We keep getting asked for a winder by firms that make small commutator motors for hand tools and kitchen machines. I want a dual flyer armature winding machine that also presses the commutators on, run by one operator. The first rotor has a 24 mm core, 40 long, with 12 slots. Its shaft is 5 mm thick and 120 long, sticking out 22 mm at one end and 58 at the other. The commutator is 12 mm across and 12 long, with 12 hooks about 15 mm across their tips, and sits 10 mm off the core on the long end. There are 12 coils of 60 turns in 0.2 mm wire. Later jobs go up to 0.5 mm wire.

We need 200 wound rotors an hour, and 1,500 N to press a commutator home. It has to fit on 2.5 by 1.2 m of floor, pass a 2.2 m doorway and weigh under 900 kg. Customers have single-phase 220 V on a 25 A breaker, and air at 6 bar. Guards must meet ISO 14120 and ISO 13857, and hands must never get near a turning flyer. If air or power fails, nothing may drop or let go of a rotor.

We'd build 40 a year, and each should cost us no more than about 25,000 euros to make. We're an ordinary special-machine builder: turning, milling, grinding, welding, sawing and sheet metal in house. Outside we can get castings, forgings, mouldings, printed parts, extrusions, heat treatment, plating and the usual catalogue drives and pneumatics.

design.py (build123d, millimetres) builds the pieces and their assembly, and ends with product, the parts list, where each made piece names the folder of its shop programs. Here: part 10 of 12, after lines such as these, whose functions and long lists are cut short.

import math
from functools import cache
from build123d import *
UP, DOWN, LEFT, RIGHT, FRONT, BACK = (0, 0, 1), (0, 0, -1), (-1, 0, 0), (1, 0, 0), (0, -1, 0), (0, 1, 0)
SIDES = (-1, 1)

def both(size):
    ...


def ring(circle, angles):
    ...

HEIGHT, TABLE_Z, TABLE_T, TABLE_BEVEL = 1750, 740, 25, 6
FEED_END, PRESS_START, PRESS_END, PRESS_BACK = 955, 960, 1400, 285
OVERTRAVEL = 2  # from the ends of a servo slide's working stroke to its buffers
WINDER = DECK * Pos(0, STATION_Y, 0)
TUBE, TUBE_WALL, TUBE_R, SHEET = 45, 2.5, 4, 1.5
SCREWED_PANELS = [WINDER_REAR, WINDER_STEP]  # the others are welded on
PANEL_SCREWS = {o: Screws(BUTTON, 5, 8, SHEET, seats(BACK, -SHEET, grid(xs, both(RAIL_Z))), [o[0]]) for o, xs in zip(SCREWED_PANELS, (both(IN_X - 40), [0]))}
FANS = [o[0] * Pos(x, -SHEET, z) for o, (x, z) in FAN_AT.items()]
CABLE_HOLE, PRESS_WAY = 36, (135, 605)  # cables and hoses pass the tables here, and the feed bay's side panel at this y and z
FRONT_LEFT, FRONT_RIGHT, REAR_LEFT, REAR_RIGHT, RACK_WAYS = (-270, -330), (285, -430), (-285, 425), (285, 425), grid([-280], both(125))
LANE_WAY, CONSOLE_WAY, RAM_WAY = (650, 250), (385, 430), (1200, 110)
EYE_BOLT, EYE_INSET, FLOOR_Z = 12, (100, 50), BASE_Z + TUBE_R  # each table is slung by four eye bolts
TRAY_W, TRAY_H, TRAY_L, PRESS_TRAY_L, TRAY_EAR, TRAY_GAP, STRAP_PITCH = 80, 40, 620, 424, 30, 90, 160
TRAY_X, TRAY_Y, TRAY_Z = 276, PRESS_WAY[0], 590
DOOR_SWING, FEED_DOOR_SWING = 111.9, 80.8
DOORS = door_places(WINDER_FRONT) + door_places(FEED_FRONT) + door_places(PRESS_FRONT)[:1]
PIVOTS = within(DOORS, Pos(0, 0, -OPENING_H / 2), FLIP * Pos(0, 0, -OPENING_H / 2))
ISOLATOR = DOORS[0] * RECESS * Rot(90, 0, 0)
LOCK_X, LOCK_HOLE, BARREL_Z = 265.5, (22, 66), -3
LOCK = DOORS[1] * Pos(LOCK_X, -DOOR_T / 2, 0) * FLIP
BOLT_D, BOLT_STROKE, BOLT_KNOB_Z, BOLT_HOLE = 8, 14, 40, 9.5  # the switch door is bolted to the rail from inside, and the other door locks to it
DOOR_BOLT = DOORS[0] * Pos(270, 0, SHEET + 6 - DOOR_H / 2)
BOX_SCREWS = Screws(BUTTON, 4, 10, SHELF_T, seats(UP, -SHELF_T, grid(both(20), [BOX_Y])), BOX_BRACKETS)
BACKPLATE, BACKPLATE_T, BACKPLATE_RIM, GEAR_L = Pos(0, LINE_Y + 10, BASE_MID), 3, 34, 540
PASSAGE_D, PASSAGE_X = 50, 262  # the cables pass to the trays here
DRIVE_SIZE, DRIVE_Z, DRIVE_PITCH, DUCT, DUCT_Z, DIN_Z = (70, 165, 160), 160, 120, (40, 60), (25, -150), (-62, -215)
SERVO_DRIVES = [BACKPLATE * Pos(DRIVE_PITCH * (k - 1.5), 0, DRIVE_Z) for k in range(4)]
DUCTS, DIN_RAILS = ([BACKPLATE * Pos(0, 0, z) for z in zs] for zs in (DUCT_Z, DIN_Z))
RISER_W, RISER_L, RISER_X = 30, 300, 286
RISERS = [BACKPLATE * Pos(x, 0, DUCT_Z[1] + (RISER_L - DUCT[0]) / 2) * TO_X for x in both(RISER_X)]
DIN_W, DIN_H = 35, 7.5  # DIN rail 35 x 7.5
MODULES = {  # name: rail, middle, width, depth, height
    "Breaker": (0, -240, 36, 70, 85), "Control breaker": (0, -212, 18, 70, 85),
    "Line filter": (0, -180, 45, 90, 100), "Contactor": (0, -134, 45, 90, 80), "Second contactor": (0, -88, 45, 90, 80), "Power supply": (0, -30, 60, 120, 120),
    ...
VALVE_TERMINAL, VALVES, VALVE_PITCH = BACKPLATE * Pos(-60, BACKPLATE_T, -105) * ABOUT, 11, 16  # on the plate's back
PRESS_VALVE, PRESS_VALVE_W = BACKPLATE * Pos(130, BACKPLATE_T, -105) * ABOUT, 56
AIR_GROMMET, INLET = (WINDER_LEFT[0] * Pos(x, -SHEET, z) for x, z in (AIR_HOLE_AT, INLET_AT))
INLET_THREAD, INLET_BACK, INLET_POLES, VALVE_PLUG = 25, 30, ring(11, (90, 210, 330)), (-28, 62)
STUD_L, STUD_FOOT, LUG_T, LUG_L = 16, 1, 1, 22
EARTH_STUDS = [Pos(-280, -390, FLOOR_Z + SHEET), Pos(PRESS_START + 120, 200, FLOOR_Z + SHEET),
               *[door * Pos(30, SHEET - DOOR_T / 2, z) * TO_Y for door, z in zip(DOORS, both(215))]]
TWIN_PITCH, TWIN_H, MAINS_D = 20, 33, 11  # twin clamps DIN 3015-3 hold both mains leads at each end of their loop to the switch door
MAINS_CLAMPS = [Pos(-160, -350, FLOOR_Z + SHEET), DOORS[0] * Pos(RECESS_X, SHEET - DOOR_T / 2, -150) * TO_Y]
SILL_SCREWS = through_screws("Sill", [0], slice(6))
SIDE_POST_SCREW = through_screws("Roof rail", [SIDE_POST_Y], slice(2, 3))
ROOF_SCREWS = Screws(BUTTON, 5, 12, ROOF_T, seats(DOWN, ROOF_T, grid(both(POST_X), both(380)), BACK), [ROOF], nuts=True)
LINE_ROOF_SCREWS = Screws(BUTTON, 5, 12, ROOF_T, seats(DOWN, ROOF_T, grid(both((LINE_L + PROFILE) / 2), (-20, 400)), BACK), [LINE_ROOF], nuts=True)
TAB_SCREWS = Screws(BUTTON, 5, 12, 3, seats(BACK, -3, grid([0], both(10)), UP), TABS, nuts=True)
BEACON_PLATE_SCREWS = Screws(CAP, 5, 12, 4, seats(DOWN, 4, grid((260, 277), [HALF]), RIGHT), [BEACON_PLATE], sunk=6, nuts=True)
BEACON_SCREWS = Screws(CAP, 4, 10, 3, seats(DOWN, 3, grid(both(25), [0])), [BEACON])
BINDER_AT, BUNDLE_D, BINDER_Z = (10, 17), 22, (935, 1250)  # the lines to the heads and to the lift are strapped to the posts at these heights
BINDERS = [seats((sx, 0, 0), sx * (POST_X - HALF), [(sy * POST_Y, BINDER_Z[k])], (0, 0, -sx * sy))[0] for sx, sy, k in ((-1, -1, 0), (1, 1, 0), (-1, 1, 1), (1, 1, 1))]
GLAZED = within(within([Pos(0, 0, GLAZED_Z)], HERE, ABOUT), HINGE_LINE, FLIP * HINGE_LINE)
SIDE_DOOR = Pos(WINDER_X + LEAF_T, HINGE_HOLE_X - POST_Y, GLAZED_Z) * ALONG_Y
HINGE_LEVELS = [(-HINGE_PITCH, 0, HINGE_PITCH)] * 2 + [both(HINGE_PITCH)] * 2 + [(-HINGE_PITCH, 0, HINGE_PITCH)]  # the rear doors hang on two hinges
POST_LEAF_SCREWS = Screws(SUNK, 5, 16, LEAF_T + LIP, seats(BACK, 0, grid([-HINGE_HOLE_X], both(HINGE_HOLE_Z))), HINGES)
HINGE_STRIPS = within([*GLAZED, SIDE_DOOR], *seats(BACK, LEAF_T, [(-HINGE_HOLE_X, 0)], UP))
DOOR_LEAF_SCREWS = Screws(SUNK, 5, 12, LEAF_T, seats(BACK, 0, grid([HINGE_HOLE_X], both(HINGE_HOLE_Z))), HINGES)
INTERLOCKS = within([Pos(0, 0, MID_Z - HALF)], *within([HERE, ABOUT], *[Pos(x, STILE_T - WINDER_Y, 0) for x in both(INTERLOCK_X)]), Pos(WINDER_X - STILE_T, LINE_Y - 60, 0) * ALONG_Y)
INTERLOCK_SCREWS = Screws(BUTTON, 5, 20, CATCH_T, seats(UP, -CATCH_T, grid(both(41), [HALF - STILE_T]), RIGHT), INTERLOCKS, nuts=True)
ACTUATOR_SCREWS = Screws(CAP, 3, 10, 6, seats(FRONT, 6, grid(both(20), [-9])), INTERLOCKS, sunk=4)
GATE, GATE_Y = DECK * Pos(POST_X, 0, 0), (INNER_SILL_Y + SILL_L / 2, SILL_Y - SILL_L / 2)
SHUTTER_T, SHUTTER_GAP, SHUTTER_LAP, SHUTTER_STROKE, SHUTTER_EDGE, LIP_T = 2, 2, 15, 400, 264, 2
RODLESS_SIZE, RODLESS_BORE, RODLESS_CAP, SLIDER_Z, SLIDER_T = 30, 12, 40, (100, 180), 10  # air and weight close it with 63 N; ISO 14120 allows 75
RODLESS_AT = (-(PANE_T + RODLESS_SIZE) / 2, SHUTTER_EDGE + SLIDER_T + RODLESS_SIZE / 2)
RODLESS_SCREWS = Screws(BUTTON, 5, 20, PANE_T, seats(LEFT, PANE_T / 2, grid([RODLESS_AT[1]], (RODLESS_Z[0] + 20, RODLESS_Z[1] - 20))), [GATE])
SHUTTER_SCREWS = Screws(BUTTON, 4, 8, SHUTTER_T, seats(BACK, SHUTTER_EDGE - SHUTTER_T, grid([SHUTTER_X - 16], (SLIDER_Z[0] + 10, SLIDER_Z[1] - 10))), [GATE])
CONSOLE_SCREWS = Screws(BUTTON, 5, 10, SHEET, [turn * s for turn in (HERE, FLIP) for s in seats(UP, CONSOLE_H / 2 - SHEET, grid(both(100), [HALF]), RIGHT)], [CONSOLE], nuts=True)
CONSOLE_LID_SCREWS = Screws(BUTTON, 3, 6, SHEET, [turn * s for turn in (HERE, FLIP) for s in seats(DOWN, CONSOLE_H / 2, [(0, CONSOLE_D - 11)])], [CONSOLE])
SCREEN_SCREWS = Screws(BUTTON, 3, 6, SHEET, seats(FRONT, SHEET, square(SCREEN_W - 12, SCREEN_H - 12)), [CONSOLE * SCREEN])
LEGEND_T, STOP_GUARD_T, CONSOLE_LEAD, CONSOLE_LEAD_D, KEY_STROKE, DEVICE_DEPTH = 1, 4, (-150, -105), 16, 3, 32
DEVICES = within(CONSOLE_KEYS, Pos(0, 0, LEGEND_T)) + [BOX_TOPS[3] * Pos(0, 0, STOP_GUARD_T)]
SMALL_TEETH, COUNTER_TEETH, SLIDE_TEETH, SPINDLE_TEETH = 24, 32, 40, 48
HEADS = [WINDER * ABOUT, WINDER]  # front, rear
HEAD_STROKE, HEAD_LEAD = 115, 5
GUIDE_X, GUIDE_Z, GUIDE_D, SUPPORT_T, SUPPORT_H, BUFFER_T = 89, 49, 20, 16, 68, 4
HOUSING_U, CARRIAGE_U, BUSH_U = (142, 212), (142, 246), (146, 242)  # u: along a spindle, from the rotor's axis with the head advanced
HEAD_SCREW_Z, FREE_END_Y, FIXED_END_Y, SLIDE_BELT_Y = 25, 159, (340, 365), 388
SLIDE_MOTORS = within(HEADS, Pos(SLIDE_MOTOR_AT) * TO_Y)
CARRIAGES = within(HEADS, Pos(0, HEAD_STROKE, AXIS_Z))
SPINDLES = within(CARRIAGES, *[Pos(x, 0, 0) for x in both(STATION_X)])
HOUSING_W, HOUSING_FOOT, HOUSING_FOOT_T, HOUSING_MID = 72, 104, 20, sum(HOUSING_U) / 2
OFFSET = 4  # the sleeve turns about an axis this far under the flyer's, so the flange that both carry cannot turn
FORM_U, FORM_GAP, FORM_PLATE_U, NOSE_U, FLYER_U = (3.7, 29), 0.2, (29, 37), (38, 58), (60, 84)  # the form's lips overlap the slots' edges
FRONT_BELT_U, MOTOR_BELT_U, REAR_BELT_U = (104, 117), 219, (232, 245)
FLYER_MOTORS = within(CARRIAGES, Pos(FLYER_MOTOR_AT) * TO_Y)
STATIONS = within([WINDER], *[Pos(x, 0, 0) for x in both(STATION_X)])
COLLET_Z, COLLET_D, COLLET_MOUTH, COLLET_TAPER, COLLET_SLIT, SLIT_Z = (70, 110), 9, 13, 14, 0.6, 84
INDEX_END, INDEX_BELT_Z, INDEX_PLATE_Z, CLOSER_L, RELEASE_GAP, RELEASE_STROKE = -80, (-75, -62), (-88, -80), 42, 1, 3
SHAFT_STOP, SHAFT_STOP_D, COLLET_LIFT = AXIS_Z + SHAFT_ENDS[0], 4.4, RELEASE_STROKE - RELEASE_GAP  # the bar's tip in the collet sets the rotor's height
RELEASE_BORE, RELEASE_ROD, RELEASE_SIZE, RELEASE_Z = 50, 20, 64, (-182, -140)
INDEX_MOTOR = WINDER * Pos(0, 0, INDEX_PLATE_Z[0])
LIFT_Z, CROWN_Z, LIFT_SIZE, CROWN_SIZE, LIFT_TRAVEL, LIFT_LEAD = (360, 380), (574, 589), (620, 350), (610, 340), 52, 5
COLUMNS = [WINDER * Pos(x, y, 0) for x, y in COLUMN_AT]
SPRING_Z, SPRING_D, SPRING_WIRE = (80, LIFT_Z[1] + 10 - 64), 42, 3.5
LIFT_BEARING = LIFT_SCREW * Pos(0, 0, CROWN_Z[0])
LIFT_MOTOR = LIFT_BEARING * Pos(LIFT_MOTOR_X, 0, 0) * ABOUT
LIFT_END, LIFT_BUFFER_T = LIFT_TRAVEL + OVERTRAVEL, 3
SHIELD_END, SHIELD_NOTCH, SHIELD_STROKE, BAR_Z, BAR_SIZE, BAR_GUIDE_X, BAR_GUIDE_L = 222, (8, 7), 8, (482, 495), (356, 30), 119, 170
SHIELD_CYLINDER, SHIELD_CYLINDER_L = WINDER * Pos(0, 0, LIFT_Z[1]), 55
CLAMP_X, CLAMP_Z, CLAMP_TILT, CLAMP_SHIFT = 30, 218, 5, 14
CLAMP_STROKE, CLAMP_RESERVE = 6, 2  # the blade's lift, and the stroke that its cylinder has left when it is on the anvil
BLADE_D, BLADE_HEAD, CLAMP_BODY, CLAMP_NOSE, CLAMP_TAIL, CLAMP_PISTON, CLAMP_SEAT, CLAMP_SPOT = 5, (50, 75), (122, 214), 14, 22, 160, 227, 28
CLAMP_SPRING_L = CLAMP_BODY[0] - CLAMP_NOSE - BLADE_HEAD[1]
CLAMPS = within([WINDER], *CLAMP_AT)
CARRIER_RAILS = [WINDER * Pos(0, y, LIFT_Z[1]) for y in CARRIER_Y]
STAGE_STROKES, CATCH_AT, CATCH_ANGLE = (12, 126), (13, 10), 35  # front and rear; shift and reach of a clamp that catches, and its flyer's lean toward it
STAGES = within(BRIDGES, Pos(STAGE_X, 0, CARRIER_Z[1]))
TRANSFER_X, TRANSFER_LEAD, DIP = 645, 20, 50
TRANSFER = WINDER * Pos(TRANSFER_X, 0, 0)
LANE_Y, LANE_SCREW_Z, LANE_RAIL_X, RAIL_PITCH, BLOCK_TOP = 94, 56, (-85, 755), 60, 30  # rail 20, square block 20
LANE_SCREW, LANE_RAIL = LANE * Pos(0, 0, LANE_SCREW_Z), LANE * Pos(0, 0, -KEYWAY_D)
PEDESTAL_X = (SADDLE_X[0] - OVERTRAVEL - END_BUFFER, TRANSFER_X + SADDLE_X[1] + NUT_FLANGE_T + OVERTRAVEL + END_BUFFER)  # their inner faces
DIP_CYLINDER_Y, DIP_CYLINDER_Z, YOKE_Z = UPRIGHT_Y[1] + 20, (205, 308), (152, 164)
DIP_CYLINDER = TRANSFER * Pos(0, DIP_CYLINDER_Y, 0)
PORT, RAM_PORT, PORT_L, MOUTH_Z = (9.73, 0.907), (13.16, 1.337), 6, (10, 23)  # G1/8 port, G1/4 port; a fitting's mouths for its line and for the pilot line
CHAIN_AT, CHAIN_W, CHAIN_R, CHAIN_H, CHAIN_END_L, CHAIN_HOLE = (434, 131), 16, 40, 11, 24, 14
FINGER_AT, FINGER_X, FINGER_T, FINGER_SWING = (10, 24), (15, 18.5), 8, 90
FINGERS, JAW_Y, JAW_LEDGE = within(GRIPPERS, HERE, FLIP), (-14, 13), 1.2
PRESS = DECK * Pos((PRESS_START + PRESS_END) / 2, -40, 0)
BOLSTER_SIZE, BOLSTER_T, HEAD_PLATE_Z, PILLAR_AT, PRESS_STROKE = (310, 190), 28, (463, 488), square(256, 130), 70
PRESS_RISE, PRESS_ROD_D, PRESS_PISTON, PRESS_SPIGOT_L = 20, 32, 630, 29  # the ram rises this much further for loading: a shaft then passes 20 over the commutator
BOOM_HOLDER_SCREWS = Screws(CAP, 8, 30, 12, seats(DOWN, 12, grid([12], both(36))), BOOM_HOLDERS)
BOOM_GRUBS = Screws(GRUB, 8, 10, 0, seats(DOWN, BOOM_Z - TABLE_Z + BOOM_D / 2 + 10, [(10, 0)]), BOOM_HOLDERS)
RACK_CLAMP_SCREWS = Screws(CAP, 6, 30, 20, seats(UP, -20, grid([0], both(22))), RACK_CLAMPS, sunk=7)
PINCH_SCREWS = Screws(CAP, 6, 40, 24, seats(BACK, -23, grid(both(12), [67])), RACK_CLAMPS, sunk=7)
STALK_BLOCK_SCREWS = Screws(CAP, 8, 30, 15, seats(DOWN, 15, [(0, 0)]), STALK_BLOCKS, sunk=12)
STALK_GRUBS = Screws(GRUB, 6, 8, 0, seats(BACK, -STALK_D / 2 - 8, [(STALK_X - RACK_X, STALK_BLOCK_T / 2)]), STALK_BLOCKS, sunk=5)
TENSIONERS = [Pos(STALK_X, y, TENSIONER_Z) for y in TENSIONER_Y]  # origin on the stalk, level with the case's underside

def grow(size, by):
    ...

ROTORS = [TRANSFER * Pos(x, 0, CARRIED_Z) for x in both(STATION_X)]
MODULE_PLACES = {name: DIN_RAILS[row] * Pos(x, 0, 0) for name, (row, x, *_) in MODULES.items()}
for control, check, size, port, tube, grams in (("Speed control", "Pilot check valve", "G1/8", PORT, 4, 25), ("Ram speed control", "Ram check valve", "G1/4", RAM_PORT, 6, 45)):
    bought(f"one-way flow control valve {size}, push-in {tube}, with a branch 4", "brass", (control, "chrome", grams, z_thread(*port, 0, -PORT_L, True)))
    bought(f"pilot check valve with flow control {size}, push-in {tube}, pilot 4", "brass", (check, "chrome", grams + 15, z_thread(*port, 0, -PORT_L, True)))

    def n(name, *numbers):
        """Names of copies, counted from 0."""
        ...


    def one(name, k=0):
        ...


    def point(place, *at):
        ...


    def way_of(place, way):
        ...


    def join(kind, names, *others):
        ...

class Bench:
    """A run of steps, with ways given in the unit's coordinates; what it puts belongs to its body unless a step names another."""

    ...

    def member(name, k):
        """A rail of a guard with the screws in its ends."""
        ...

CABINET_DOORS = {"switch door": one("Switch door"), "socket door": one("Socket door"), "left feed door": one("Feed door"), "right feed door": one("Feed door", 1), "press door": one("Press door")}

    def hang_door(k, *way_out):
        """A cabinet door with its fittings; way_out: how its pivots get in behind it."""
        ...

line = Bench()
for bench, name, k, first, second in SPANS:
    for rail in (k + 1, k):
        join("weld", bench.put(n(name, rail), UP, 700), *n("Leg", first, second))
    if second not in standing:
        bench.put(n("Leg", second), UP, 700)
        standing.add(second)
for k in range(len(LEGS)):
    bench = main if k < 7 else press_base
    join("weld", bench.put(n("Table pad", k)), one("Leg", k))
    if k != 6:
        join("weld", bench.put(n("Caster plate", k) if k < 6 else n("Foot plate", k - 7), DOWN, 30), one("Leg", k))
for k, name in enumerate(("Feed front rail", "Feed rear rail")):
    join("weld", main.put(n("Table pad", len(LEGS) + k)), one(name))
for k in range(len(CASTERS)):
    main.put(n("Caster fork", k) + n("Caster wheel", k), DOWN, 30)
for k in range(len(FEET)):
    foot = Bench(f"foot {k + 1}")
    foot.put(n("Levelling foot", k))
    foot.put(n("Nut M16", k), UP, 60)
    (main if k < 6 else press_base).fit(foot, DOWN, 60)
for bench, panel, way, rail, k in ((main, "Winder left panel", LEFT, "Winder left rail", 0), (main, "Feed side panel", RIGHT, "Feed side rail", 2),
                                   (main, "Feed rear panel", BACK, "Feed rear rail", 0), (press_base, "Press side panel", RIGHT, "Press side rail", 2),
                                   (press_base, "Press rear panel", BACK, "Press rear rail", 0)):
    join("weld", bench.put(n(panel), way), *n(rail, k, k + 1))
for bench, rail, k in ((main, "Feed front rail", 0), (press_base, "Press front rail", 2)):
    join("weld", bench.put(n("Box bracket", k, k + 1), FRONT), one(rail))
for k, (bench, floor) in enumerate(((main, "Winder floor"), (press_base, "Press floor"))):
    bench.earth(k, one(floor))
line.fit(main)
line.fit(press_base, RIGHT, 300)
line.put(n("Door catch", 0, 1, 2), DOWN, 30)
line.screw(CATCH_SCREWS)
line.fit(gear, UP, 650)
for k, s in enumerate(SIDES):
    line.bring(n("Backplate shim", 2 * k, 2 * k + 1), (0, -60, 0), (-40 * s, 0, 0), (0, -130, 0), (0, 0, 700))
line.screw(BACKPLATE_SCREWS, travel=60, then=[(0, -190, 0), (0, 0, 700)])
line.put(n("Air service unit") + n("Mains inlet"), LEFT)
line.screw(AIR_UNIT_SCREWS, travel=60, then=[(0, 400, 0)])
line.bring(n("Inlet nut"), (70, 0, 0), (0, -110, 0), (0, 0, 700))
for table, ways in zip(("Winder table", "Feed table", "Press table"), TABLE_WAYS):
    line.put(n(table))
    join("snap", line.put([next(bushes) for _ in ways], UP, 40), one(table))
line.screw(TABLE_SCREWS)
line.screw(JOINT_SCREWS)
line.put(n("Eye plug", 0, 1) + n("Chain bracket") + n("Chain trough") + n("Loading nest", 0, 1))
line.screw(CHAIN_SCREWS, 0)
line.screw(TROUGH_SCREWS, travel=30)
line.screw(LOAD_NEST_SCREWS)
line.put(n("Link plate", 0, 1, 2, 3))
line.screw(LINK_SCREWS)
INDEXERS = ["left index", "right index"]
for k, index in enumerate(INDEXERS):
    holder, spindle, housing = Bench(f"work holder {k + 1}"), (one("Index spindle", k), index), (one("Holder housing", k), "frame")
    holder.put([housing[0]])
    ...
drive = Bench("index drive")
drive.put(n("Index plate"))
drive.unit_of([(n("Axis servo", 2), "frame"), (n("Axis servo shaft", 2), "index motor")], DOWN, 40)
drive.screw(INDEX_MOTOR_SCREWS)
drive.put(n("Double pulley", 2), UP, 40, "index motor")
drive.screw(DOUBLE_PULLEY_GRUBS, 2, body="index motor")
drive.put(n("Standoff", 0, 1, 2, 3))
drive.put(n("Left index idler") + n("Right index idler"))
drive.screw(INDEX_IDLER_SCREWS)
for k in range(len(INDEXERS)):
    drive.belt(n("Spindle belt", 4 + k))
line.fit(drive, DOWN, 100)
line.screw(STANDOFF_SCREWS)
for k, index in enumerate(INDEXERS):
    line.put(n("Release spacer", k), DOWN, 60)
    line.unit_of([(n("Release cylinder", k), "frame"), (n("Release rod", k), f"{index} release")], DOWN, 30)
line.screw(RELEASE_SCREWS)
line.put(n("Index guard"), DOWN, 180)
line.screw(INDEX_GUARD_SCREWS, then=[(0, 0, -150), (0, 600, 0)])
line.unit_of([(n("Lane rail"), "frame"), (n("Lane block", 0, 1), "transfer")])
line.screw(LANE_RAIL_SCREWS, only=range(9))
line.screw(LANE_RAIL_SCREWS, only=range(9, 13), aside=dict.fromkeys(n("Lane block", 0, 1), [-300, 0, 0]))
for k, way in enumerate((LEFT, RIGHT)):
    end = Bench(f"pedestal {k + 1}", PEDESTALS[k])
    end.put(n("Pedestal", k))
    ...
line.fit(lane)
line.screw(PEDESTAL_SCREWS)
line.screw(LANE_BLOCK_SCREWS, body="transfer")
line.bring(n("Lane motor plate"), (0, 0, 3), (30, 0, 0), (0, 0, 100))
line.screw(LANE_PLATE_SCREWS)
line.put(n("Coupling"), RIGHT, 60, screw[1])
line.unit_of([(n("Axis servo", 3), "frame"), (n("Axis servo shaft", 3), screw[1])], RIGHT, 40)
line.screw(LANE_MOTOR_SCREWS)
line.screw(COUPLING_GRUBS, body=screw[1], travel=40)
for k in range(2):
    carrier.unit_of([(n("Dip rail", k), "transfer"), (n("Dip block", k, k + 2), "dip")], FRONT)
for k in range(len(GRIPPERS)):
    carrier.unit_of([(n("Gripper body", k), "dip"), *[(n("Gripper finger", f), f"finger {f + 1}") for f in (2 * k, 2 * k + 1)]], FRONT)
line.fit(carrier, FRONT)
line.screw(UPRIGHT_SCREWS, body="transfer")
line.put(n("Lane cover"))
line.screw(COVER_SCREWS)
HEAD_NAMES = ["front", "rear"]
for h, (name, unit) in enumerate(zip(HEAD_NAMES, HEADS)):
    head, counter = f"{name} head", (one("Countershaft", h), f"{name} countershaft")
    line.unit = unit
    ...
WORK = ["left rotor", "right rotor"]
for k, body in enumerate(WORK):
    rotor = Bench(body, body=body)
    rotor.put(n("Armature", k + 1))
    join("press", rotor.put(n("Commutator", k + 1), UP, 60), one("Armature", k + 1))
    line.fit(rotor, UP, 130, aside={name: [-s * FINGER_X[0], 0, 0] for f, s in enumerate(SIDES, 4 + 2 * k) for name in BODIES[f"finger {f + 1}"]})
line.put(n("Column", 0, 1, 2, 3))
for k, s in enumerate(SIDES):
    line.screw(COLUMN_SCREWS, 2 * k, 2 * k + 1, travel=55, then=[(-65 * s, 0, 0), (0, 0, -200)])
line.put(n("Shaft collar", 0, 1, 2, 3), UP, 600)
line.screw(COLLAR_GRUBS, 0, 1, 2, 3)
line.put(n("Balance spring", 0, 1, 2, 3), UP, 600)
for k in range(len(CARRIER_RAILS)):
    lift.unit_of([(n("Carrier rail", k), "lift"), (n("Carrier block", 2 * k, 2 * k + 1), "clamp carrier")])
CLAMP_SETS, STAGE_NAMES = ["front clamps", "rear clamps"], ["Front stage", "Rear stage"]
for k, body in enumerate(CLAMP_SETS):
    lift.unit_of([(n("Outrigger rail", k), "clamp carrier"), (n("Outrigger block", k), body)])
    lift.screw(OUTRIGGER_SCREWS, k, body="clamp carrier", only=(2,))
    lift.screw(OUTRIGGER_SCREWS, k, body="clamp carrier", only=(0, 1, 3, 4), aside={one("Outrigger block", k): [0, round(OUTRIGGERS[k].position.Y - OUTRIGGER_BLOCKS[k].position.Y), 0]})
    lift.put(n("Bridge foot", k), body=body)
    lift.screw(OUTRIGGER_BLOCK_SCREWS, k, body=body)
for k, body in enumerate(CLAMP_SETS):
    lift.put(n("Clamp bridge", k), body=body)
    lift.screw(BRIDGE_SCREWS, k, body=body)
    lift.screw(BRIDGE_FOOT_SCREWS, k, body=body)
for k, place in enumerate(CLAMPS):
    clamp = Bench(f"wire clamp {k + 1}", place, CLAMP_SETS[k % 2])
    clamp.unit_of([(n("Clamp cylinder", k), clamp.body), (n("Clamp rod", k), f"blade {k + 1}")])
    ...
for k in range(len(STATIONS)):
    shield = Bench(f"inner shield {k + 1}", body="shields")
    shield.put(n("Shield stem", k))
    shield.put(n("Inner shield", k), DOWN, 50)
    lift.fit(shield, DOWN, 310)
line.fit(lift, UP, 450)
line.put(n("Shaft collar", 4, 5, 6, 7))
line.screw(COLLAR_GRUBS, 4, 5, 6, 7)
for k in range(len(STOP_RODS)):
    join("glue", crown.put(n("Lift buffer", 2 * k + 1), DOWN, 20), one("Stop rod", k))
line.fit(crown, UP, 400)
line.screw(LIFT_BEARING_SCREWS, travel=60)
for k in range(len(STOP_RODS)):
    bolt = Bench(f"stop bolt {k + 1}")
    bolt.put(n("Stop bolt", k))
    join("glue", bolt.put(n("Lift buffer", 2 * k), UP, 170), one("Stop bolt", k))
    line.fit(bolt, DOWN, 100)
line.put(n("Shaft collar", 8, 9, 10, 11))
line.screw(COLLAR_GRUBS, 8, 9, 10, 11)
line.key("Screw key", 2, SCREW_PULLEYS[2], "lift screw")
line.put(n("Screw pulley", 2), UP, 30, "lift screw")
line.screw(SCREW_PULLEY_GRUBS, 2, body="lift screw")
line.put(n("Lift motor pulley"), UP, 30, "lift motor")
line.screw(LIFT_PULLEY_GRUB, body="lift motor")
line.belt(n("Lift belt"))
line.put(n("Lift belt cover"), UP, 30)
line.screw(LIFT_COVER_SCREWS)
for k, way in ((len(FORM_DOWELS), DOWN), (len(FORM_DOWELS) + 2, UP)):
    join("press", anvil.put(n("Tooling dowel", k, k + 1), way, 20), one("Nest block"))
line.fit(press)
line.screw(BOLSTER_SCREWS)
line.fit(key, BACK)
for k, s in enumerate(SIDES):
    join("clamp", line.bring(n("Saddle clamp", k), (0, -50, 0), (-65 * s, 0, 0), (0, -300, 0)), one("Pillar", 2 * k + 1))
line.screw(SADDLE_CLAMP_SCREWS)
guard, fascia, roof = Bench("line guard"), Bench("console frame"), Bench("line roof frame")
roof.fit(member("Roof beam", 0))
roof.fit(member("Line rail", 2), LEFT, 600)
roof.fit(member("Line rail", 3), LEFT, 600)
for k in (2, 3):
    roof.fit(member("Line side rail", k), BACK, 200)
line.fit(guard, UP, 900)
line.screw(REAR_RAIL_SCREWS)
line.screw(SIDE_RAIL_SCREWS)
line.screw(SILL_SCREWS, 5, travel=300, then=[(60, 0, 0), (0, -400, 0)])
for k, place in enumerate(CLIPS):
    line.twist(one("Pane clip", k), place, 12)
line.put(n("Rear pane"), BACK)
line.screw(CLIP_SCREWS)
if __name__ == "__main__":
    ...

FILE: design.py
    line.nuts(TAB_SCREWS)
    line.put(n("Joining tab", 0, 1), FRONT, 30)
    line.screw(TAB_SCREWS)

    # Console and buttons
    OPERATORS = {"selector": one("Selector knob"), "run button": one("Green cap"), "halt button": one("Red cap"), "reset button": one("Yellow cap"),
                 "console stop": one("Stop mushroom"), "press stop": one("Stop mushroom", 1)}
    DEVICE_PARTS = [[(n("Button body", k), "frame"), ([cap], name)] for k, (name, cap) in enumerate(OPERATORS.items())]
    console = Bench("console")
    console.put(n("Console"))
    console.put(n("Touch panel") + n("Touch glass"), FRONT, 50)
    join("glue", n("Touch glass"), one("Touch panel"))
    console.screw(SCREEN_SCREWS)
    console.put(n("Legend plate", 0, 1, 2, 3) + n("Stop disc"), FRONT, 20)
    for parts in DEVICE_PARTS[:5]:
        console.unit_of(parts, FRONT, 40)
    console.put(n("Button nut", 0, 1, 2, 3, 4), BACK, 80)
    line.nuts(CONSOLE_SCREWS)
    line.fit(console, FRONT)
    line.screw(CONSOLE_SCREWS, then=[(0, 150, 0), (0, 0, -350), (0, -900, 0)])
    line.put(n("Console lid"), BACK, 40)
    line.screw(CONSOLE_LID_SCREWS, travel=80)
    join("snap", line.put(n("Console bush"), BACK, 20), one("Console lid"))
    line.put(n("Button box", 0, 1, 2, 3))
    line.screw(BOX_SCREWS)
    line.put(n("Stop guard"))
    line.put(n("Start button", 0, 1, 2))
    line.unit_of(DEVICE_PARTS[5])

    # Guard of the winder, built on its table
    line.put(n("Boom holder", 0, 1))
    line.screw(BOOM_HOLDER_SCREWS)
    line.put(n("Boom", 0, 1), LEFT)
    line.screw(BOOM_GRUBS)
    line.put(n("Guard post", 0, 1, 2, 3) + n("Side post"))
    line.put(n("Hinge strip", *range(len(HINGE_STRIPS))), UP, 950)
    for k in range(5):
        line.fit(member("Sill", k), UP, 1020)
    line.screw(SILL_SCREWS, *range(5))
    for name, k in (("Cross rail", 0), ("Cross rail", 1), ("Door rail", 0)):
        line.fit(member(name, k), UP, 400)
    line.put(n("Upper pane", 0, 1) + n("Upper side pane") + n("Left pane") + n("Right pane"), UP, 1020)
    join("glue", line.put(n("Wire eyelet", 0, 1, 2, 3), LEFT, 30), one("Left pane"))
    join("glue", line.put(n("Shutter guide"), UP, 1020), one("Right pane"))
    line.bring(n("Shutter sensor"), (-65, 0, 0), (0, 120, 0), (0, 0, 1100))
    line.bring(n("Sensor nut"), (70, 0, 0), (0, 0, 400), (0, -900, 0))
    gate = Bench("shutter", body="shutter")
    gate.put(n("Shutter"))
    join("glue", gate.put(n("Shutter lip"), LEFT, 20), one("Shutter"))
    gate.unit_of([(n("Shutter cylinder"), "frame"), (n("Shutter slider"), "shutter")], BACK, 30)
    gate.screw(SHUTTER_SCREWS)
    gate.put(n("Speed control", 1) + n("Pilot check valve", 1), BACK, 20, "frame")
    line.fit(gate, UP, 1020)
    line.screw(RODLESS_SCREWS)
    roof = Bench("winder roof frame")
    roof.fit(member("Roof rail", 1))
    for k in range(2):
        roof.fit(member("Roof tie", k), FRONT, 560)
    for k in (2, 3):
        roof.fit(member("Cross rail", k), LEFT, 400)
    for k in (0, 2):
        roof.fit(member("Roof rail", k), FRONT, 560)
    line.fit(roof)
    line.screw(SIDE_POST_SCREW)
    for name, screws in (("Winder roof", ROOF_SCREWS), ("Line roof", LINE_ROOF_SCREWS), ("Beacon plate", BEACON_PLATE_SCREWS)):
        line.nuts(screws)
        line.put(n(name))
        line.screw(screws)
    line.put(n("Beacon stand") + n("Beacon lens"))
    line.screw(BEACON_SCREWS)
    for name, place, post in zip(n("Cable binder") + n("Bundle binder", 0, 1, 2), BINDERS, n("Guard post", 0, 3, 1, 3)):
        join("snap", line.put([name], way_of(place, UP), 12), post)
    line.nuts(INTERLOCK_SCREWS)
    for k in range(len(INTERLOCKS)):
        line.put(n("Door interlock", k), DOWN, 30)
        line.screw(INTERLOCK_SCREWS, k)
    GUARD_DOORS = ["front left door", "front right door", "rear right door", "rear left door", "side door"]
    DOOR_FRAMES, FIRST_HINGES = n("Door frame", 0, 1) + n("Rear door frame", 0, 1) + n("Side door frame"), [sum(map(len, HINGE_LEVELS[:k])) for k in range(len(GUARD_DOORS))]

    for k, (name, place) in enumerate(zip(GUARD_DOORS, [*GLAZED, SIDE_DOOR])):
        door, hinges = Bench(name, place, name), range(FIRST_HINGES[k], FIRST_HINGES[k] + len(HINGE_LEVELS[k]))
        door.put([DOOR_FRAMES[k]])
        pane = door.put(n("Door pane", k) if k < 4 else n("Side door pane"), BACK, 30)
        join("glue", pane, DOOR_FRAMES[k])
        join("snap", door.put(n("Pane pull", k), FRONT, 30), *pane)
        door.put(n("Door actuator", k), BACK, 30)
        door.screw(ACTUATOR_SCREWS, k)
        for hinge in hinges:
            door.unit_of([(n("Door leaf", hinge), name), (n("Post leaf", hinge), "frame")], FRONT, 30)
        door.screw(DOOR_LEAF_SCREWS, *hinges)
        line.fit(door, way_of(place, FRONT), 60)
        line.screw(POST_LEAF_SCREWS, *hinges)

    # Cabinet doors and panels
    join("glue", line.put(n("Door seal"), FRONT, 60), one("Winder front rail", 1))
    for k in range(4):
        by_side, by_rear = [(800, 0, 0), (0, -300, 0)], [(0, 0, -40), (0, 450, 0), (-PIVOTS[2 * k].position.X, 0, 0), (0, 400, 0)]
        hang_door(k, *(by_side if k < 2 else by_rear))
    for name, opening in zip(("Winder rear panel", "Fan panel"), SCREWED_PANELS):
        line.put(n(name), way_of(opening[0], FRONT), 60)
        line.screw(PANEL_SCREWS[opening])
    for k, panel in enumerate(("Fan panel", "Winder left panel")):
        join("snap", line.put(n("Filter fan", k), way_of(FANS[k], FRONT), 60), one(panel))

    # Tensioner rack
    rack = Bench("tensioner rack")
    rack.put(n("Rack beam"))
    rack.put(n("Rack clamp", 0, 1) + n("Stalk block", 0, 1, 2, 3))
    rack.screw(RACK_CLAMP_SCREWS)
    rack.screw(STALK_BLOCK_SCREWS)
    line.fit(rack, LEFT, 200)
    line.screw(PINCH_SCREWS)
    for k in range(2):
        join("clamp", n("Rack clamp", k), one("Boom", k))
    line.put(n("Stalk", 0, 1, 2, 3))
    line.screw(STALK_GRUBS)
    for k in range(len(TENSIONERS)):
        parts = line.put([one(f"Tensioner {part}", k) for part in ("case", "dial", "wheels")])
        join("press", parts[1:], parts[0])
        line.put(n("Star knob", k), LEFT, 20)

    # ============================================================ Joints and drives
    JOINTS, STOPS, COUPLES, LOOPS, DRIVES, SPRINGS, FOLLOWERS = [], [], [], [], [], [], []
    SERVO_60, SERVO_80, SERVO_PEAK, SERVO_RPS, BELT_LOSS, SCREW_LOSS, AIR = 1.27, 2.39, 3, 50, 0.97, 0.9, 0.5  # N m; peak over rated; turns a second; efficiencies; N/mm2

    def joint(name, kind, on, place, way, ends=None, *stops, **more):
        """The body of that name moves on another; stops: the two copies that meet at each end of its range."""
        JOINTS.append({"name": name, "type": kind, "on": on, "moves": name, "at": point(place), "axis": way_of(place, way), **({"range": list(ends)} if ends else {}), **more})
        STOPS.extend({"joint": name, "at": end, "between": list(pair)} for end, pair in zip(ends or (), stops))

    def drive(name, case, output, rated, speed, peak=SERVO_PEAK, **more):
        DRIVES.append({"joint": name, "by": [case, output], "rated": round(rated, 2), "peak": round(rated * peak, 2), "speed": round(speed), "brake": False, **more})

    def cylinder(name, on, place, way, stroke, case, rod, d, speed, pistons=1, back=0):
        joint(name, "slide", on, place, way, (-back, stroke), (rod, case), (rod, case))
        drive(name, case, rod, round(pistons * AIR * math.pi * d * d / 4), speed, 1.2)

    def belted(follower, driver, pulley, driving_pulley, belt):
        COUPLES.append({"follows": follower, "drive": driver, "between": [pulley, driving_pulley], "belt": belt})

    def screwed(name, screw, nut, lead, ratio=1):
        """A ball screw that turns as the slide moves; gives the thrust and speed of a servo 60 that turns it ratio times a turn."""
        COUPLES.append({"follows": f"{name} screw" if name != "transfer" else "lane screw", "drive": name, "ratio": -360 / lead, "between": [screw, nut], "unit": True})
        return round(SERVO_60 / ratio * 2000 * math.pi * SCREW_LOSS * BELT_LOSS / lead), SERVO_RPS * ratio * lead

    GEARING = SPINDLE_TEETH / COUNTER_TEETH
    for h, name in enumerate(HEAD_NAMES):
        head, counter, unit = f"{name} head", f"{name} countershaft", HEADS[h]
        joint(head, "slide", "frame", unit * Pos(0, BUSH_U[1], GUIDE_Z), FRONT, grow((0, HEAD_STROKE), OVERTRAVEL), *[(one("Bush unit", 2 * h), one("Rod buffer", 4 * h + k)) for k in (1, 0)])
        joint(f"{head} screw", "hinge", "frame", unit * Pos(0, sum(FIXED_END_Y) / 2, HEAD_SCREW_Z), FRONT)
        joint(f"{head} motor", "hinge", "frame", SLIDE_MOTORS[h], DOWN)
        drive(head, one("Axis servo", h), one("Axis servo shaft", h), *screwed(head, one("Head ball screw", h), one("Head ball nut", h), HEAD_LEAD, SLIDE_TEETH / SMALL_TEETH))
        belted(f"{head} motor", f"{head} screw", one("Slide motor pulley", h), one("Screw pulley", h), one("Slide belt", h))
        joint(counter, "hinge", head, CARRIAGES[h] * Pos(0, HOUSING_MID, 0), BACK)
        joint(f"{name} flyer motor", "hinge", head, FLYER_MOTORS[h], UP)
        for s, k in enumerate((2 * h, 2 * h + 1)):
            flyer, sleeve, form = (f"{part} {k + 1}" for part in ("flyer", "sleeve", "form"))
            joint(flyer, "hinge", head, SPINDLES[k] * Pos(0, HOUSING_MID, 0), BACK)
            joint(sleeve, "hinge", head, SPINDLES[k] * Pos(0, FRONT_BELT_U[1], -OFFSET), BACK)
            joint(form, "hinge", flyer, SPINDLES[k] * Pos(0, FLYER_U[0] + 5, 0), BACK)
            LOOPS.append({"between": [form, sleeve], "at": point(SPINDLES[k], 0, NOSE_U[0] + 6, -OFFSET), "axis": way_of(unit, BACK)})
            pulleys = [one("Spindle pulley", k), one("Triple pulley", h)]
            belted(*((flyer, counter, *pulleys) if s else (counter, flyer, *pulleys[::-1])), one("Spindle belt", k))
            belted(sleeve, counter, one("Toothed sleeve", k), one("Double pulley", h), one("Sleeve belt", k))
        belted(f"{name} flyer motor", counter, one("Flyer motor pulley", h), one("Triple pulley", h), one("Motor belt", h))
        drive(f"flyer {2 * h + 1}", one("Flyer servo", h), one("Flyer servo shaft", h), SERVO_80 * GEARING * BELT_LOSS ** 2, 360 * SERVO_RPS / GEARING)

    joint("index motor", "hinge", "frame", INDEX_MOTOR, UP)
    for k, index in enumerate(INDEXERS):
        joint(index, "hinge", "frame", STATIONS[k], UP)
        joint(f"{index} collet", "slide", index, STATIONS[k] * Pos(0, 0, COLLET_Z[0]), UP, (0, COLLET_LIFT))
        cylinder(f"{index} release", "frame", STATIONS[k] * Pos(0, 0, RELEASE_Z[1]), UP, RELEASE_STROKE, one("Release cylinder", k), one("Release rod", k), RELEASE_BORE, 30)
        FOLLOWERS.append({"joint": f"{index} collet", "between": [one("Draw bar", k), one("Release rod", k)], "toward": -1})
        SPRINGS.append({"copy": one("Closing spring", k), "from": [index, point(STATIONS[k], 0, 0, INDEX_END)], "to": [f"{index} collet", point(STATIONS[k], 0, 0, INDEX_END - CLOSER_L)]})
        pulleys = [one("Spindle pulley", 4 + k), one("Double pulley", 2)]
        belted(*((index, "index motor", *pulleys) if k else ("index motor", index, *pulleys[::-1])), one("Spindle belt", 4 + k))
    drive(INDEXERS[0], one("Axis servo", 2), one("Axis servo shaft", 2), SERVO_60 * GEARING * BELT_LOSS, 360 * SERVO_RPS / GEARING)

    joint("lift", "slide", "frame", WINDER * Pos(0, 0, LIFT_Z[0]), UP, both(LIFT_END), *[(one("Lift plate"), one("Lift buffer", k)) for k in range(2)])
    joint("lift screw", "hinge", "frame", LIFT_BEARING, UP)
    joint("lift motor", "hinge", "frame", LIFT_MOTOR, UP)
    drive("lift", one("Lift servo"), one("Lift servo shaft"), *screwed("lift", one("Lift ball screw"), one("Lift ball nut"), LIFT_LEAD), brake=True)
    belted("lift motor", "lift screw", one("Lift motor pulley"), one("Screw pulley", 2), one("Lift belt"))
    SPRINGS += [{"copy": one("Balance spring", k), "from": ["frame", point(p, 0, 0, SPRING_Z[0])], "to": ["lift", point(p, 0, 0, SPRING_Z[1])]} for k, p in enumerate(COLUMNS)]
    cylinder("shields", "lift", SHIELD_CYLINDER, DOWN, SHIELD_STROKE, one("Shield cylinder"), one("Shield rod"), 25, 100)
    joint("clamp carrier", "slide", "lift", CARRIER_RAILS[0], RIGHT, both(CLAMP_SHIFT), *[(one("Shifter rod"), one("Shifter case"))] * 2)
    drive("clamp carrier", one("Shifter case"), one("Shifter rod"), 350, 250)
    for body, name, place, stroke in zip(CLAMP_SETS, STAGE_NAMES, STAGES, STAGE_STROKES):
        joint(body, "slide", "clamp carrier", place, BACK, (0, stroke), *[(one(f"{name} slider"), one(name))] * 2)
        drive(body, one(name), one(f"{name} slider"), 100, 150, 1.5)
    BLADES = [f"blade {k + 1}" for k in range(len(CLAMPS))]
    for k, (blade, place) in enumerate(zip(BLADES, CLAMPS)):
        body, case, rod = CLAMP_SETS[k % 2], one("Clamp cylinder", k), one("Clamp rod", k)
        joint(blade, "slide", body, place * Pos(0, 0, CLAMP_BODY[0]), UP, (0, CLAMP_STROKE), (one("Wire blade", k), one("Wire hook", k)), (rod, case))
        drive(blade, case, rod, round(2 * AIR * math.pi * (16 ** 2 - 6 ** 2) / 4), 100, 1.2)
        SPRINGS.append({"copy": one("Clamp spring", k), "from": [body, point(place, 0, 0, BLADE_HEAD[1] + CLAMP_SPRING_L)], "to": [blade, point(place, 0, 0, BLADE_HEAD[1])]})

    cylinder("shutter", "frame", GATE * Pos(*RODLESS_AT, SLIDER_Z[1]), UP, SHUTTER_STROKE, one("Shutter cylinder"), one("Shutter slider"), RODLESS_BORE, 300)
    LANE_CLEAR = {"lift": LIFT_TRAVEL, "shutter": SHUTTER_STROKE, **dict(zip(CLAMP_SETS, STAGE_STROKES))}
    joint("transfer", "slide", "frame", TRANSFER * Pos(0, LANE_Y, BLOCK_TOP), LEFT, grow((0, TRANSFER_X), OVERTRAVEL),
          (one("Lane ball nut"), one("End buffer", 1)), (one("Saddle"), one("End buffer")), after=LANE_CLEAR)
    joint("lane screw", "hinge", "frame", LANE_SCREW * Pos(PEDESTAL_X[1], 0, 0), LEFT)
    thrust, speed = screwed("transfer", one("Lane ball screw"), one("Lane ball nut"), TRANSFER_LEAD)
    drive("transfer", one("Axis servo", 3), one("Axis servo shaft", 3), thrust, speed / 2)  # half speed keeps the long screw under its whirling speed
    cylinder("dip", "transfer", DIP_CYLINDER * Pos(0, 0, DIP_CYLINDER_Z[0]), DOWN, DIP, one("Dip cylinder"), one("Dip rod"), 22, 200)  # bore 25 less its through rod
    for f, place in enumerate(FINGERS):
        joint(f"finger {f + 1}", "hinge", "dip", place * Pos(*FINGER_AT, 0), UP, (0, FINGER_SWING))
        drive(f"finger {f + 1}", one("Gripper body", f // 2), one("Gripper finger", f), 0.16, 600, 1.2)
    OPEN_FINGERS = {f"finger {f + 1}": FINGER_SWING for f in range(len(FINGERS))}
    # The dip sets a shaft on the open collet's stop. The shaft jaws open, the rotor sinks with the closing collet along the core jaw's rib, and then the core jaws open.
    for k, rotor in enumerate(WORK):
        joint(rotor, "slide", "dip", ROTORS[k], LEFT, (0, TRANSFER_X), loose=True, after={**LANE_CLEAR, **OPEN_FINGERS, **dict.fromkeys(WORK[:k], TRANSFER_X)})
    cylinder("ram", "frame", PRESS * Pos(0, 0, HEAD_PLATE_Z[1]), DOWN, PRESS_STROKE, one("Press cylinder"), one("Press rod"), 50, 100, 2, PRESS_RISE)

    for k, (name, place) in enumerate(zip(GUARD_DOORS, [*GLAZED, SIDE_DOOR])):
        joint(name, "hinge", "frame", place, DOWN, (0, 180), (one("Door actuator", k), one("Door interlock", k)), (one("Door leaf", FIRST_HINGES[k]), one("Post leaf", FIRST_HINGES[k])))
    for k, ((name, leaf), post) in enumerate(zip(CABINET_DOORS.items(), (*n("Leg", 0, 1), one("Filter fan"), *n("Leg", 3, 7)))):
        joint(name, "hinge", "frame", DOORS[k], DOWN, (0, FEED_DOOR_SWING if k == 2 else DOOR_SWING), (leaf, one("Door catch", k // 2)), (leaf, post))
    joint("isolator", "hinge", "switch door", ISOLATOR, UP, (0, 90), holds_by=[one("Isolator knob"), one("Isolator plate")])
    joint("lock", "hinge", "socket door", LOCK * Pos(0, 0, BARREL_Z), BACK, (0, 90), holds_by=[one("Lock cam"), one("Door lock")])
    pair = [one("Door bolt"), one("Bolt barrel")]
    joint("door bolt", "slide", "switch door", DOOR_BOLT, DOWN, (0, BOLT_STROKE), pair, pair, holds_by=pair)
    for k, (name, cap) in enumerate(OPERATORS.items()):
        pair = [cap, one("Button body", k)]
        if k:  # only the stop buttons latch; the others spring back
            joint(name, "slide", "frame", DEVICES[k], DOWN, (0, KEY_STROKE), pair, pair, holds_by=pair)
        else:
            joint(name, "hinge", "frame", DEVICES[k], DOWN, (0, 90), holds_by=pair)

    # ============================================================ Cables, hoses and wires
    # Mains 220 V 18 A: inlet, isolator, breaker C25; from there through a breaker C6 the 24 V 20 A supply (11 A drawn), and through filter and two contactors in series four two-axis drives.
    # Flyer drive: both flyer servos (750 W). Axis drives: both head slides; index and transfer; lift with its brake, and the clamp shifter (400 W, 100 W).
    # Stage driver: the steppers of both clamp stages (24 V, 20 W each), fed through the shutter relay. With the eight servos they take ten of the controller's twelve axes.
    # Each motor has one cable for power, absolute encoder and brake.
    # 24 V through the terminal strip's fuses: controller, console, beacon, fans, tensioners, force display, stage driver, guard locks, valve terminal, press valve, dump valve;
    # the rocker switch on the door turns the control on. The console's cable fans out behind the touch panel to its five switches.
    # Both stop buttons and the five door interlocks go to the safety relay. It drops the dump valve and has the drives brake; 0.5 s later it takes their torque off and drops both contactors.
    # The standstill monitor watches both flyer servos, and keeps the five doors locked until they stand.
    # Flyers, heads, index, lift, clamps and their valves have power only while the shutter's safety sensor sees it shut.
    # The sensor works the shutter relay, which is fed by the safety relay: two contacts enable the torque of all servos but the transfer's, the third feeds the stage driver and the valves of shields and blades.
    # The transfer's torque is enabled apart from the index's, by the safety relay through its two-hand relay; contactors and air stay on while the shutter is open.
    # The two start buttons at the feed bay work the transfer's two-hand relay: transfer, dip, grippers and shutter move only while both are held.
    # The middle button and the one at the press work the press's two-hand relay, which drives and checks both spools of the press valve; the ram goes up when either is let go.
    # The reed switches of ram, dip, shields, shutter and collet releases go to the controller; the absolute encoders need no home switches.
    # Earth: from the mains inlet to the earth terminals, and on to a stud on each base and on both doors of the switchgear.
    # Air 5 bar, with a soft start: service unit to the valve terminal and the press valve; valves for each collet, shields, four blades, dip, lower and upper grippers, and shutter.
    # Dip, shutter and ram are slowed on their exhausts. A check valve holds each up when the air is dumped; a pilot line from its other port opens it.
    # Without power the shields' valve lifts the inner shields, and its check spacer holds them up when the air is dumped.
    # The regulator on the transfer limits the force with which the dip sets the shafts into the collets.
    # Four tubes and the dip's reed lead reach the transfer in a drag chain, which is drawn as a line without its links
    # All lines leave the switchgear in its ducts and run in the trays; those to the heads and the lift are strapped up the posts, and hang over in loops.
    CABLES = []
    MAINS = (MAINS_D, "black rubber")
    POWER, SIGNAL, EARTH, HOSE, TUBING, WIRE = (8, "black rubber"), (5, "#6b6e72 plastic"), (4, "#7ab648 plastic"), (6, "#3a3d40 plastic"), (4, "#3a3d40 plastic"), (0.65, "copper")
    REED = (3, SIGNAL[1])

    def cable(kind, *route):
        """Straight runs between points, with round corners; a body's name stands before the points that it carries, and a loop hangs between two bodies."""
        (d, finish), body, corners = kind, "frame", []
        for item in route:
            if isinstance(item, str):
                body = item
                continue
            at = Vector(*(item(corners[-1][1]) if callable(item) else item))
            if not corners or at != corners[-1][1]:
                corners.append((body, at))
        through = []
        for (first, a), (second, b) in zip(corners, corners[1:]):
            if first != second and kind is not WIRE:
                continue
            way, bend = (b - a).normalized(), min((10 if finish == HOSE[1] else 3) * d, 0.45 * (b - a).length)
            ends = ((first, a + way * bend * bool(through)), (second, b - way * bend * (b is not corners[-1][1])))
            through += [[name, [round(v, 2) for v in at], [round(v, 4) for v in way]] for name, at in ends]
        CABLES.append({"d": d, "finish": finish, "through": through})

    def to(x=None, y=None, z=None):
        """On from the last point, with these coordinates changed."""
        return lambda last: [old if new is None else new for old, new in zip(last, (x, y, z))]

    DUCT_Y, BEHIND_Y, FLOOR_RUN, OVER_TRAY = BACKPLATE.position.Y - 30, BACKPLATE.position.Y + 24, FLOOR_Z + 5.5, TRAY_Z + TRAY_H + 12
    UPPER_DUCT, LOWER_DUCT = (duct.position.Z for duct in DUCTS)
    UNDER_RISER, OVER_RISER = (RISERS[0].position.Z + z for z in both(RISER_L / 2 + 25))
    AIR_ROW, POWER_ROW, SIGNAL_ROW, LAID = (-34, 6, 3), (-12, 9, 2), (9, 7, 4), {}  # in a tray: the first place from its middle, pitch, and how many lie abreast
    BRANCH = [lambda last: (last.X, TRAY_Y + TRAY_X - last.X, last.Z)]
    TO_CHAIN = [*BRANCH, to(x=CHAIN_AT[0] - 70)]
    TO_PRESS = [*BRANCH, to(x=FEED_END - 110), lambda last: (FEED_END - 30, TRAY_Y + 0.3 * (last.Y - TRAY_Y), PRESS_WAY[1] + 0.7 * (last.Z - PRESS_WAY[1])), to(x=RAM_WAY[0] - 100)]

    def terminal(name, end, x=0):
        """From a device's upper (1) or lower (-1) terminals into the duct on that side."""
        row, _, _, depth, height = MODULES[name]
        at = point(MODULE_PLACES[name], x, -DIN_H - 0.4 * depth, end * height / 2)
        return [at, (at[0], DUCT_Y, UPPER_DUCT if (row, end) == (0, 1) else LOWER_DUCT)]

    def plug(k, side, z):
        at = point(SERVO_DRIVES[k], 16 * side, -DRIVE_SIZE[1] - 10, z)
        return [at, (at[0], at[1] - 30, at[2])]

    def strip(k, side):
        """From the terminal strip into the riser on that side."""
        return [*terminal("Terminal strip", 1, 24 * (k - 6)), to(x=side * RISER_X)]

    def rise(hole, z, k=0, circle=20):
        """Up through a hole in a table, as the k-th of those that share it."""
        (dx, dy), = ring(circle, [60 * k])
        return [to(hole[0] + dx, hole[1] + dy), to(z=z)]

    def rear_rise(side, z, k):
        hole = REAR_LEFT if side < 0 else REAR_RIGHT
        return [to(y=hole[1] - 80), *rise(hole, z, k)]

    def up_post(side, k, z=BINDER_Z[1] + 40):
        """From a tray through the table and up the rear post, as the k-th of those that are strapped there."""
        x, y, _ = point(BINDERS[2 + (side > 0)], 0, *BINDER_AT)
        (dx, dy), = ring(BUNDLE_D - POWER[0], [60 * k])
        return [*rear_rise(side, TABLE_Z + 30, k), (x + dx, y + dy, TABLE_Z + 110), to(z=z)]

    def mouth(control, k=0):
        return [point(control, x, 0, MOUTH_Z[k]) for x in (-40, -20)]

    def lug(k):
        return [point(EARTH_STUDS[k], LUG_L + x, 0, STUD_FOOT + 3) for x in (30, -6)]

    def tray_place(side, row):
        """The next free place at the front end of a tray; air, power and signals lie apart."""
        first, pitch, abreast = row
        LAID[side, row] = LAID.get((side, row), -1) + 1
        layer, k = divmod(LAID[side, row], abreast)
        return side * (TRAY_X + first + pitch * k), TRAY_Y - TRAY_L / 2 + 20, TRAY_Z + SHEET + pitch * (layer + 0.5)

    def rearward(side, row):
        """Through a bush of the backplate into the tray behind it."""
        x, y, z = tray_place(side, row)
        gathered = side * (PASSAGE_X + 0.6 * (abs(x) - TRAY_X - SIGNAL_ROW[0]))
        return [to(x=gathered, z=z), to(y=BEHIND_Y), (x, y, z)]

    def signal(k, side):
        return [*strip(k, side), to(z=OVER_RISER), *rearward(side, SIGNAL_ROW)]

    def motor_lead(k, side, rank):
        """Out of a drive, past the leads of lower rank."""
        at = plug(k, side, 36)[0]
        return [at, to(y=at[1] - 26 - 9 * rank)]

    def socket(motor, size, length):
        return [point(motor, size / 2 + out, 0, 42 - length) for out in (45, 12)]

    def port(k, second=False):
        """From a valve, up the back of the plate; the press valve follows those of the terminal."""
        at = point(VALVE_TERMINAL, VALVE_PITCH * (k - (VALVES - 1) / 2), -21 if second else -8, 52) if k < VALVES else point(PRESS_VALVE, 14 * SIDES[second], -15, 52)
        return [at, to(z=at[2] + 50), to(y=at[1] + 8, z=at[2] + 100)]

    def air(k, side, second=False):
        x, y, z = tray_place(side, AIR_ROW)
        return [*port(k, second), to(z=z), to(x=x), to(y=y)]

    def clamped(side):
        """A mains lead from the floor, through both clamps, to the isolator."""
        x = side * TWIN_PITCH / 2
        floor, door = ([point(clamp, x, y, TWIN_H / 2) for y in ys] for clamp, ys in zip(MAINS_CLAMPS, ((68 + x, -50), (50, -52))))
        return [*floor, to(y=-425, z=FLOOR_Z + 65)], [*door, to(y=point(ISOLATOR, 0, 0, -98)[1]), *[point(ISOLATOR, x, 0, z) for z in (-98, -62)]]

    (floor_in, door_in), (floor_out, door_out) = map(clamped, SIDES)
    earth_in, mains_in = ([point(INLET, 0, INLET_BACK + y, z) for y in (-depth, 40)] for z, depth in ((INLET_POLES[0][1], 8), (INLET_POLES[1][1], 0)))
    cable(MAINS, *mains_in, to(z=floor_in[0][2]), *floor_in, "switch door", *door_in)
    cable(MAINS, *terminal("Breaker", 1), to(x=-RISER_X), to(z=UNDER_RISER), to(y=floor_out[0][1], z=floor_out[0][2]), *floor_out, "switch door", *door_out)
    for kind, source, load, end in ((MAINS, "Breaker", "Line filter", -1), (MAINS, "Line filter", "Contactor", 1), (MAINS, "Contactor", "Second contactor", -1), (SIGNAL, "Safety relay", "Second contactor", 1),
                                    (SIGNAL, "Power supply", "Safety relay", -1), (SIGNAL, "Safety relay", "Contactor", 1), (SIGNAL, "Power supply", "Motion controller", -1)):
        cable(kind, *terminal(source, end, 3), *terminal(load, end, -3)[::-1])
    cable(POWER, *terminal("Breaker", -1, -2), *terminal("Control breaker", -1, 2)[::-1])
    cable(POWER, *terminal("Control breaker", 1, 2), *terminal("Power supply", 1)[::-1])
    for k, name in enumerate(("Power supply", "Safety relay", "Motion controller")):
        cable(POWER, *terminal(name, -1), *terminal("Terminal strip", 1, 60 * k - 120)[::-1])
    for k, name in enumerate(("Transfer start relay", "Press start relay", "Standstill monitor")):
        cable(SIGNAL, *terminal(name, 1, -5), *terminal("Terminal strip", 1, 24 * k + 60)[::-1])
        cable(SIGNAL, *terminal(name, 1, 5), *terminal("Safety relay", -1, 5)[::-1])
    for source, x in ((terminal("Safety relay", -1, -5), -5), (terminal("Terminal strip", 1, -72), 0)):
        cable(SIGNAL, *source, *terminal("Shutter relay", 1, x)[::-1])
    for source, x in ((terminal("Terminal strip", 1, 156), -10), (terminal("Shutter relay", 1, 5), -5), (terminal("Motion controller", -1, 90), 0)):
        cable(SIGNAL, *source, *terminal("Stage driver", 1, x)[::-1])
    sensed = plug(0, 1, 36)
    cable(SIGNAL, *terminal("Standstill monitor", 1), to(x=RISER_X), to(z=UPPER_DUCT), to(x=sensed[0][0] + 35), to(z=468), to(y=sensed[1][1]), to(z=sensed[1][2]), *sensed[::-1])
    shut, held = ([*terminal(name, 1), to(x=side * RISER_X), to(z=UPPER_DUCT)] for name, side in zip(("Shutter relay", "Transfer start relay"), SIDES))
    for k, enables in enumerate(([shut], [shut], [shut, held], [shut])):
        mains, bus, x = plug(k, -1, -52), plug(k, 1, -52), SERVO_DRIVES[k].position.X
        cable(POWER, *terminal("Second contactor", 1, 11), (x, DUCT_Y, UPPER_DUCT), (x, DUCT_Y, 468), (*mains[1][:2], 468), *mains[::-1])
        for start in (terminal("Motion controller", 1, 30 * k - 30), *enables):
            cable(SIGNAL, *start, (x + 30, DUCT_Y, UPPER_DUCT), (x + 30, DUCT_Y, 468), (*bus[1][:2], 468), *bus[::-1])
    cable(EARTH, *earth_in, to(-RISER_X, DUCT_Y), to(z=LOWER_DUCT), *terminal("Earth terminals", 1)[::-1])
    earth_bar = [[terminal("Earth terminals", -1, x)[0], to(z=FLOOR_RUN)] for x in (11, -11, 22)]
    cable(EARTH, *earth_bar[0], *lug(0))
    cable(EARTH, *earth_bar[1], to(y=-330), to(x=-210), to(y=-430), to(z=160), "switch door", *lug(2))
    cable(EARTH, *earth_bar[2], to(y=-305), to(x=210), to(y=-430), to(z=160), "socket door", *lug(3))
    cable(EARTH, *terminal("Earth terminals", 1, 27), to(x=RISER_X), to(z=OVER_RISER), *rearward(1, SIGNAL_ROW), *TO_PRESS, to(x=1160), to(y=lug(1)[0][1]), to(z=FLOOR_RUN), *lug(1))

    FLYER_LOOP_Z = BINDER_Z[0] + 50
    flyer_leads = [[f"{name} head", point(motor, 140, -20, -88), *socket(motor, 80, 130)] for name, motor in zip(HEAD_NAMES, FLYER_MOTORS)]
    cable(POWER, *motor_lead(0, -1, 0), to(x=FRONT_LEFT[0] - 10), *rise(FRONT_LEFT, TABLE_Z + 30, 3), to(*point(BINDERS[0], 0, *BINDER_AT)[:2]), to(z=FLYER_LOOP_Z), to(y=-410), *flyer_leads[0])
    cable(POWER, *motor_lead(0, 1, 4), *rearward(1, POWER_ROW), *up_post(1, 4, FLYER_LOOP_Z), to(y=410), *flyer_leads[1])
    cable(POWER, *motor_lead(1, -1, 1), to(x=FRONT_LEFT[0] + 10), *rise(FRONT_LEFT, 776), to(y=socket(SLIDE_MOTORS[0], 60, 110)[0][1]), socket(SLIDE_MOTORS[0], 60, 110)[1])
    cable(POWER, *motor_lead(1, 1, 3), *rearward(1, POWER_ROW), *rear_rise(1, 776, 2), to(y=socket(SLIDE_MOTORS[1], 60, 110)[0][1]), socket(SLIDE_MOTORS[1], 60, 110)[1])
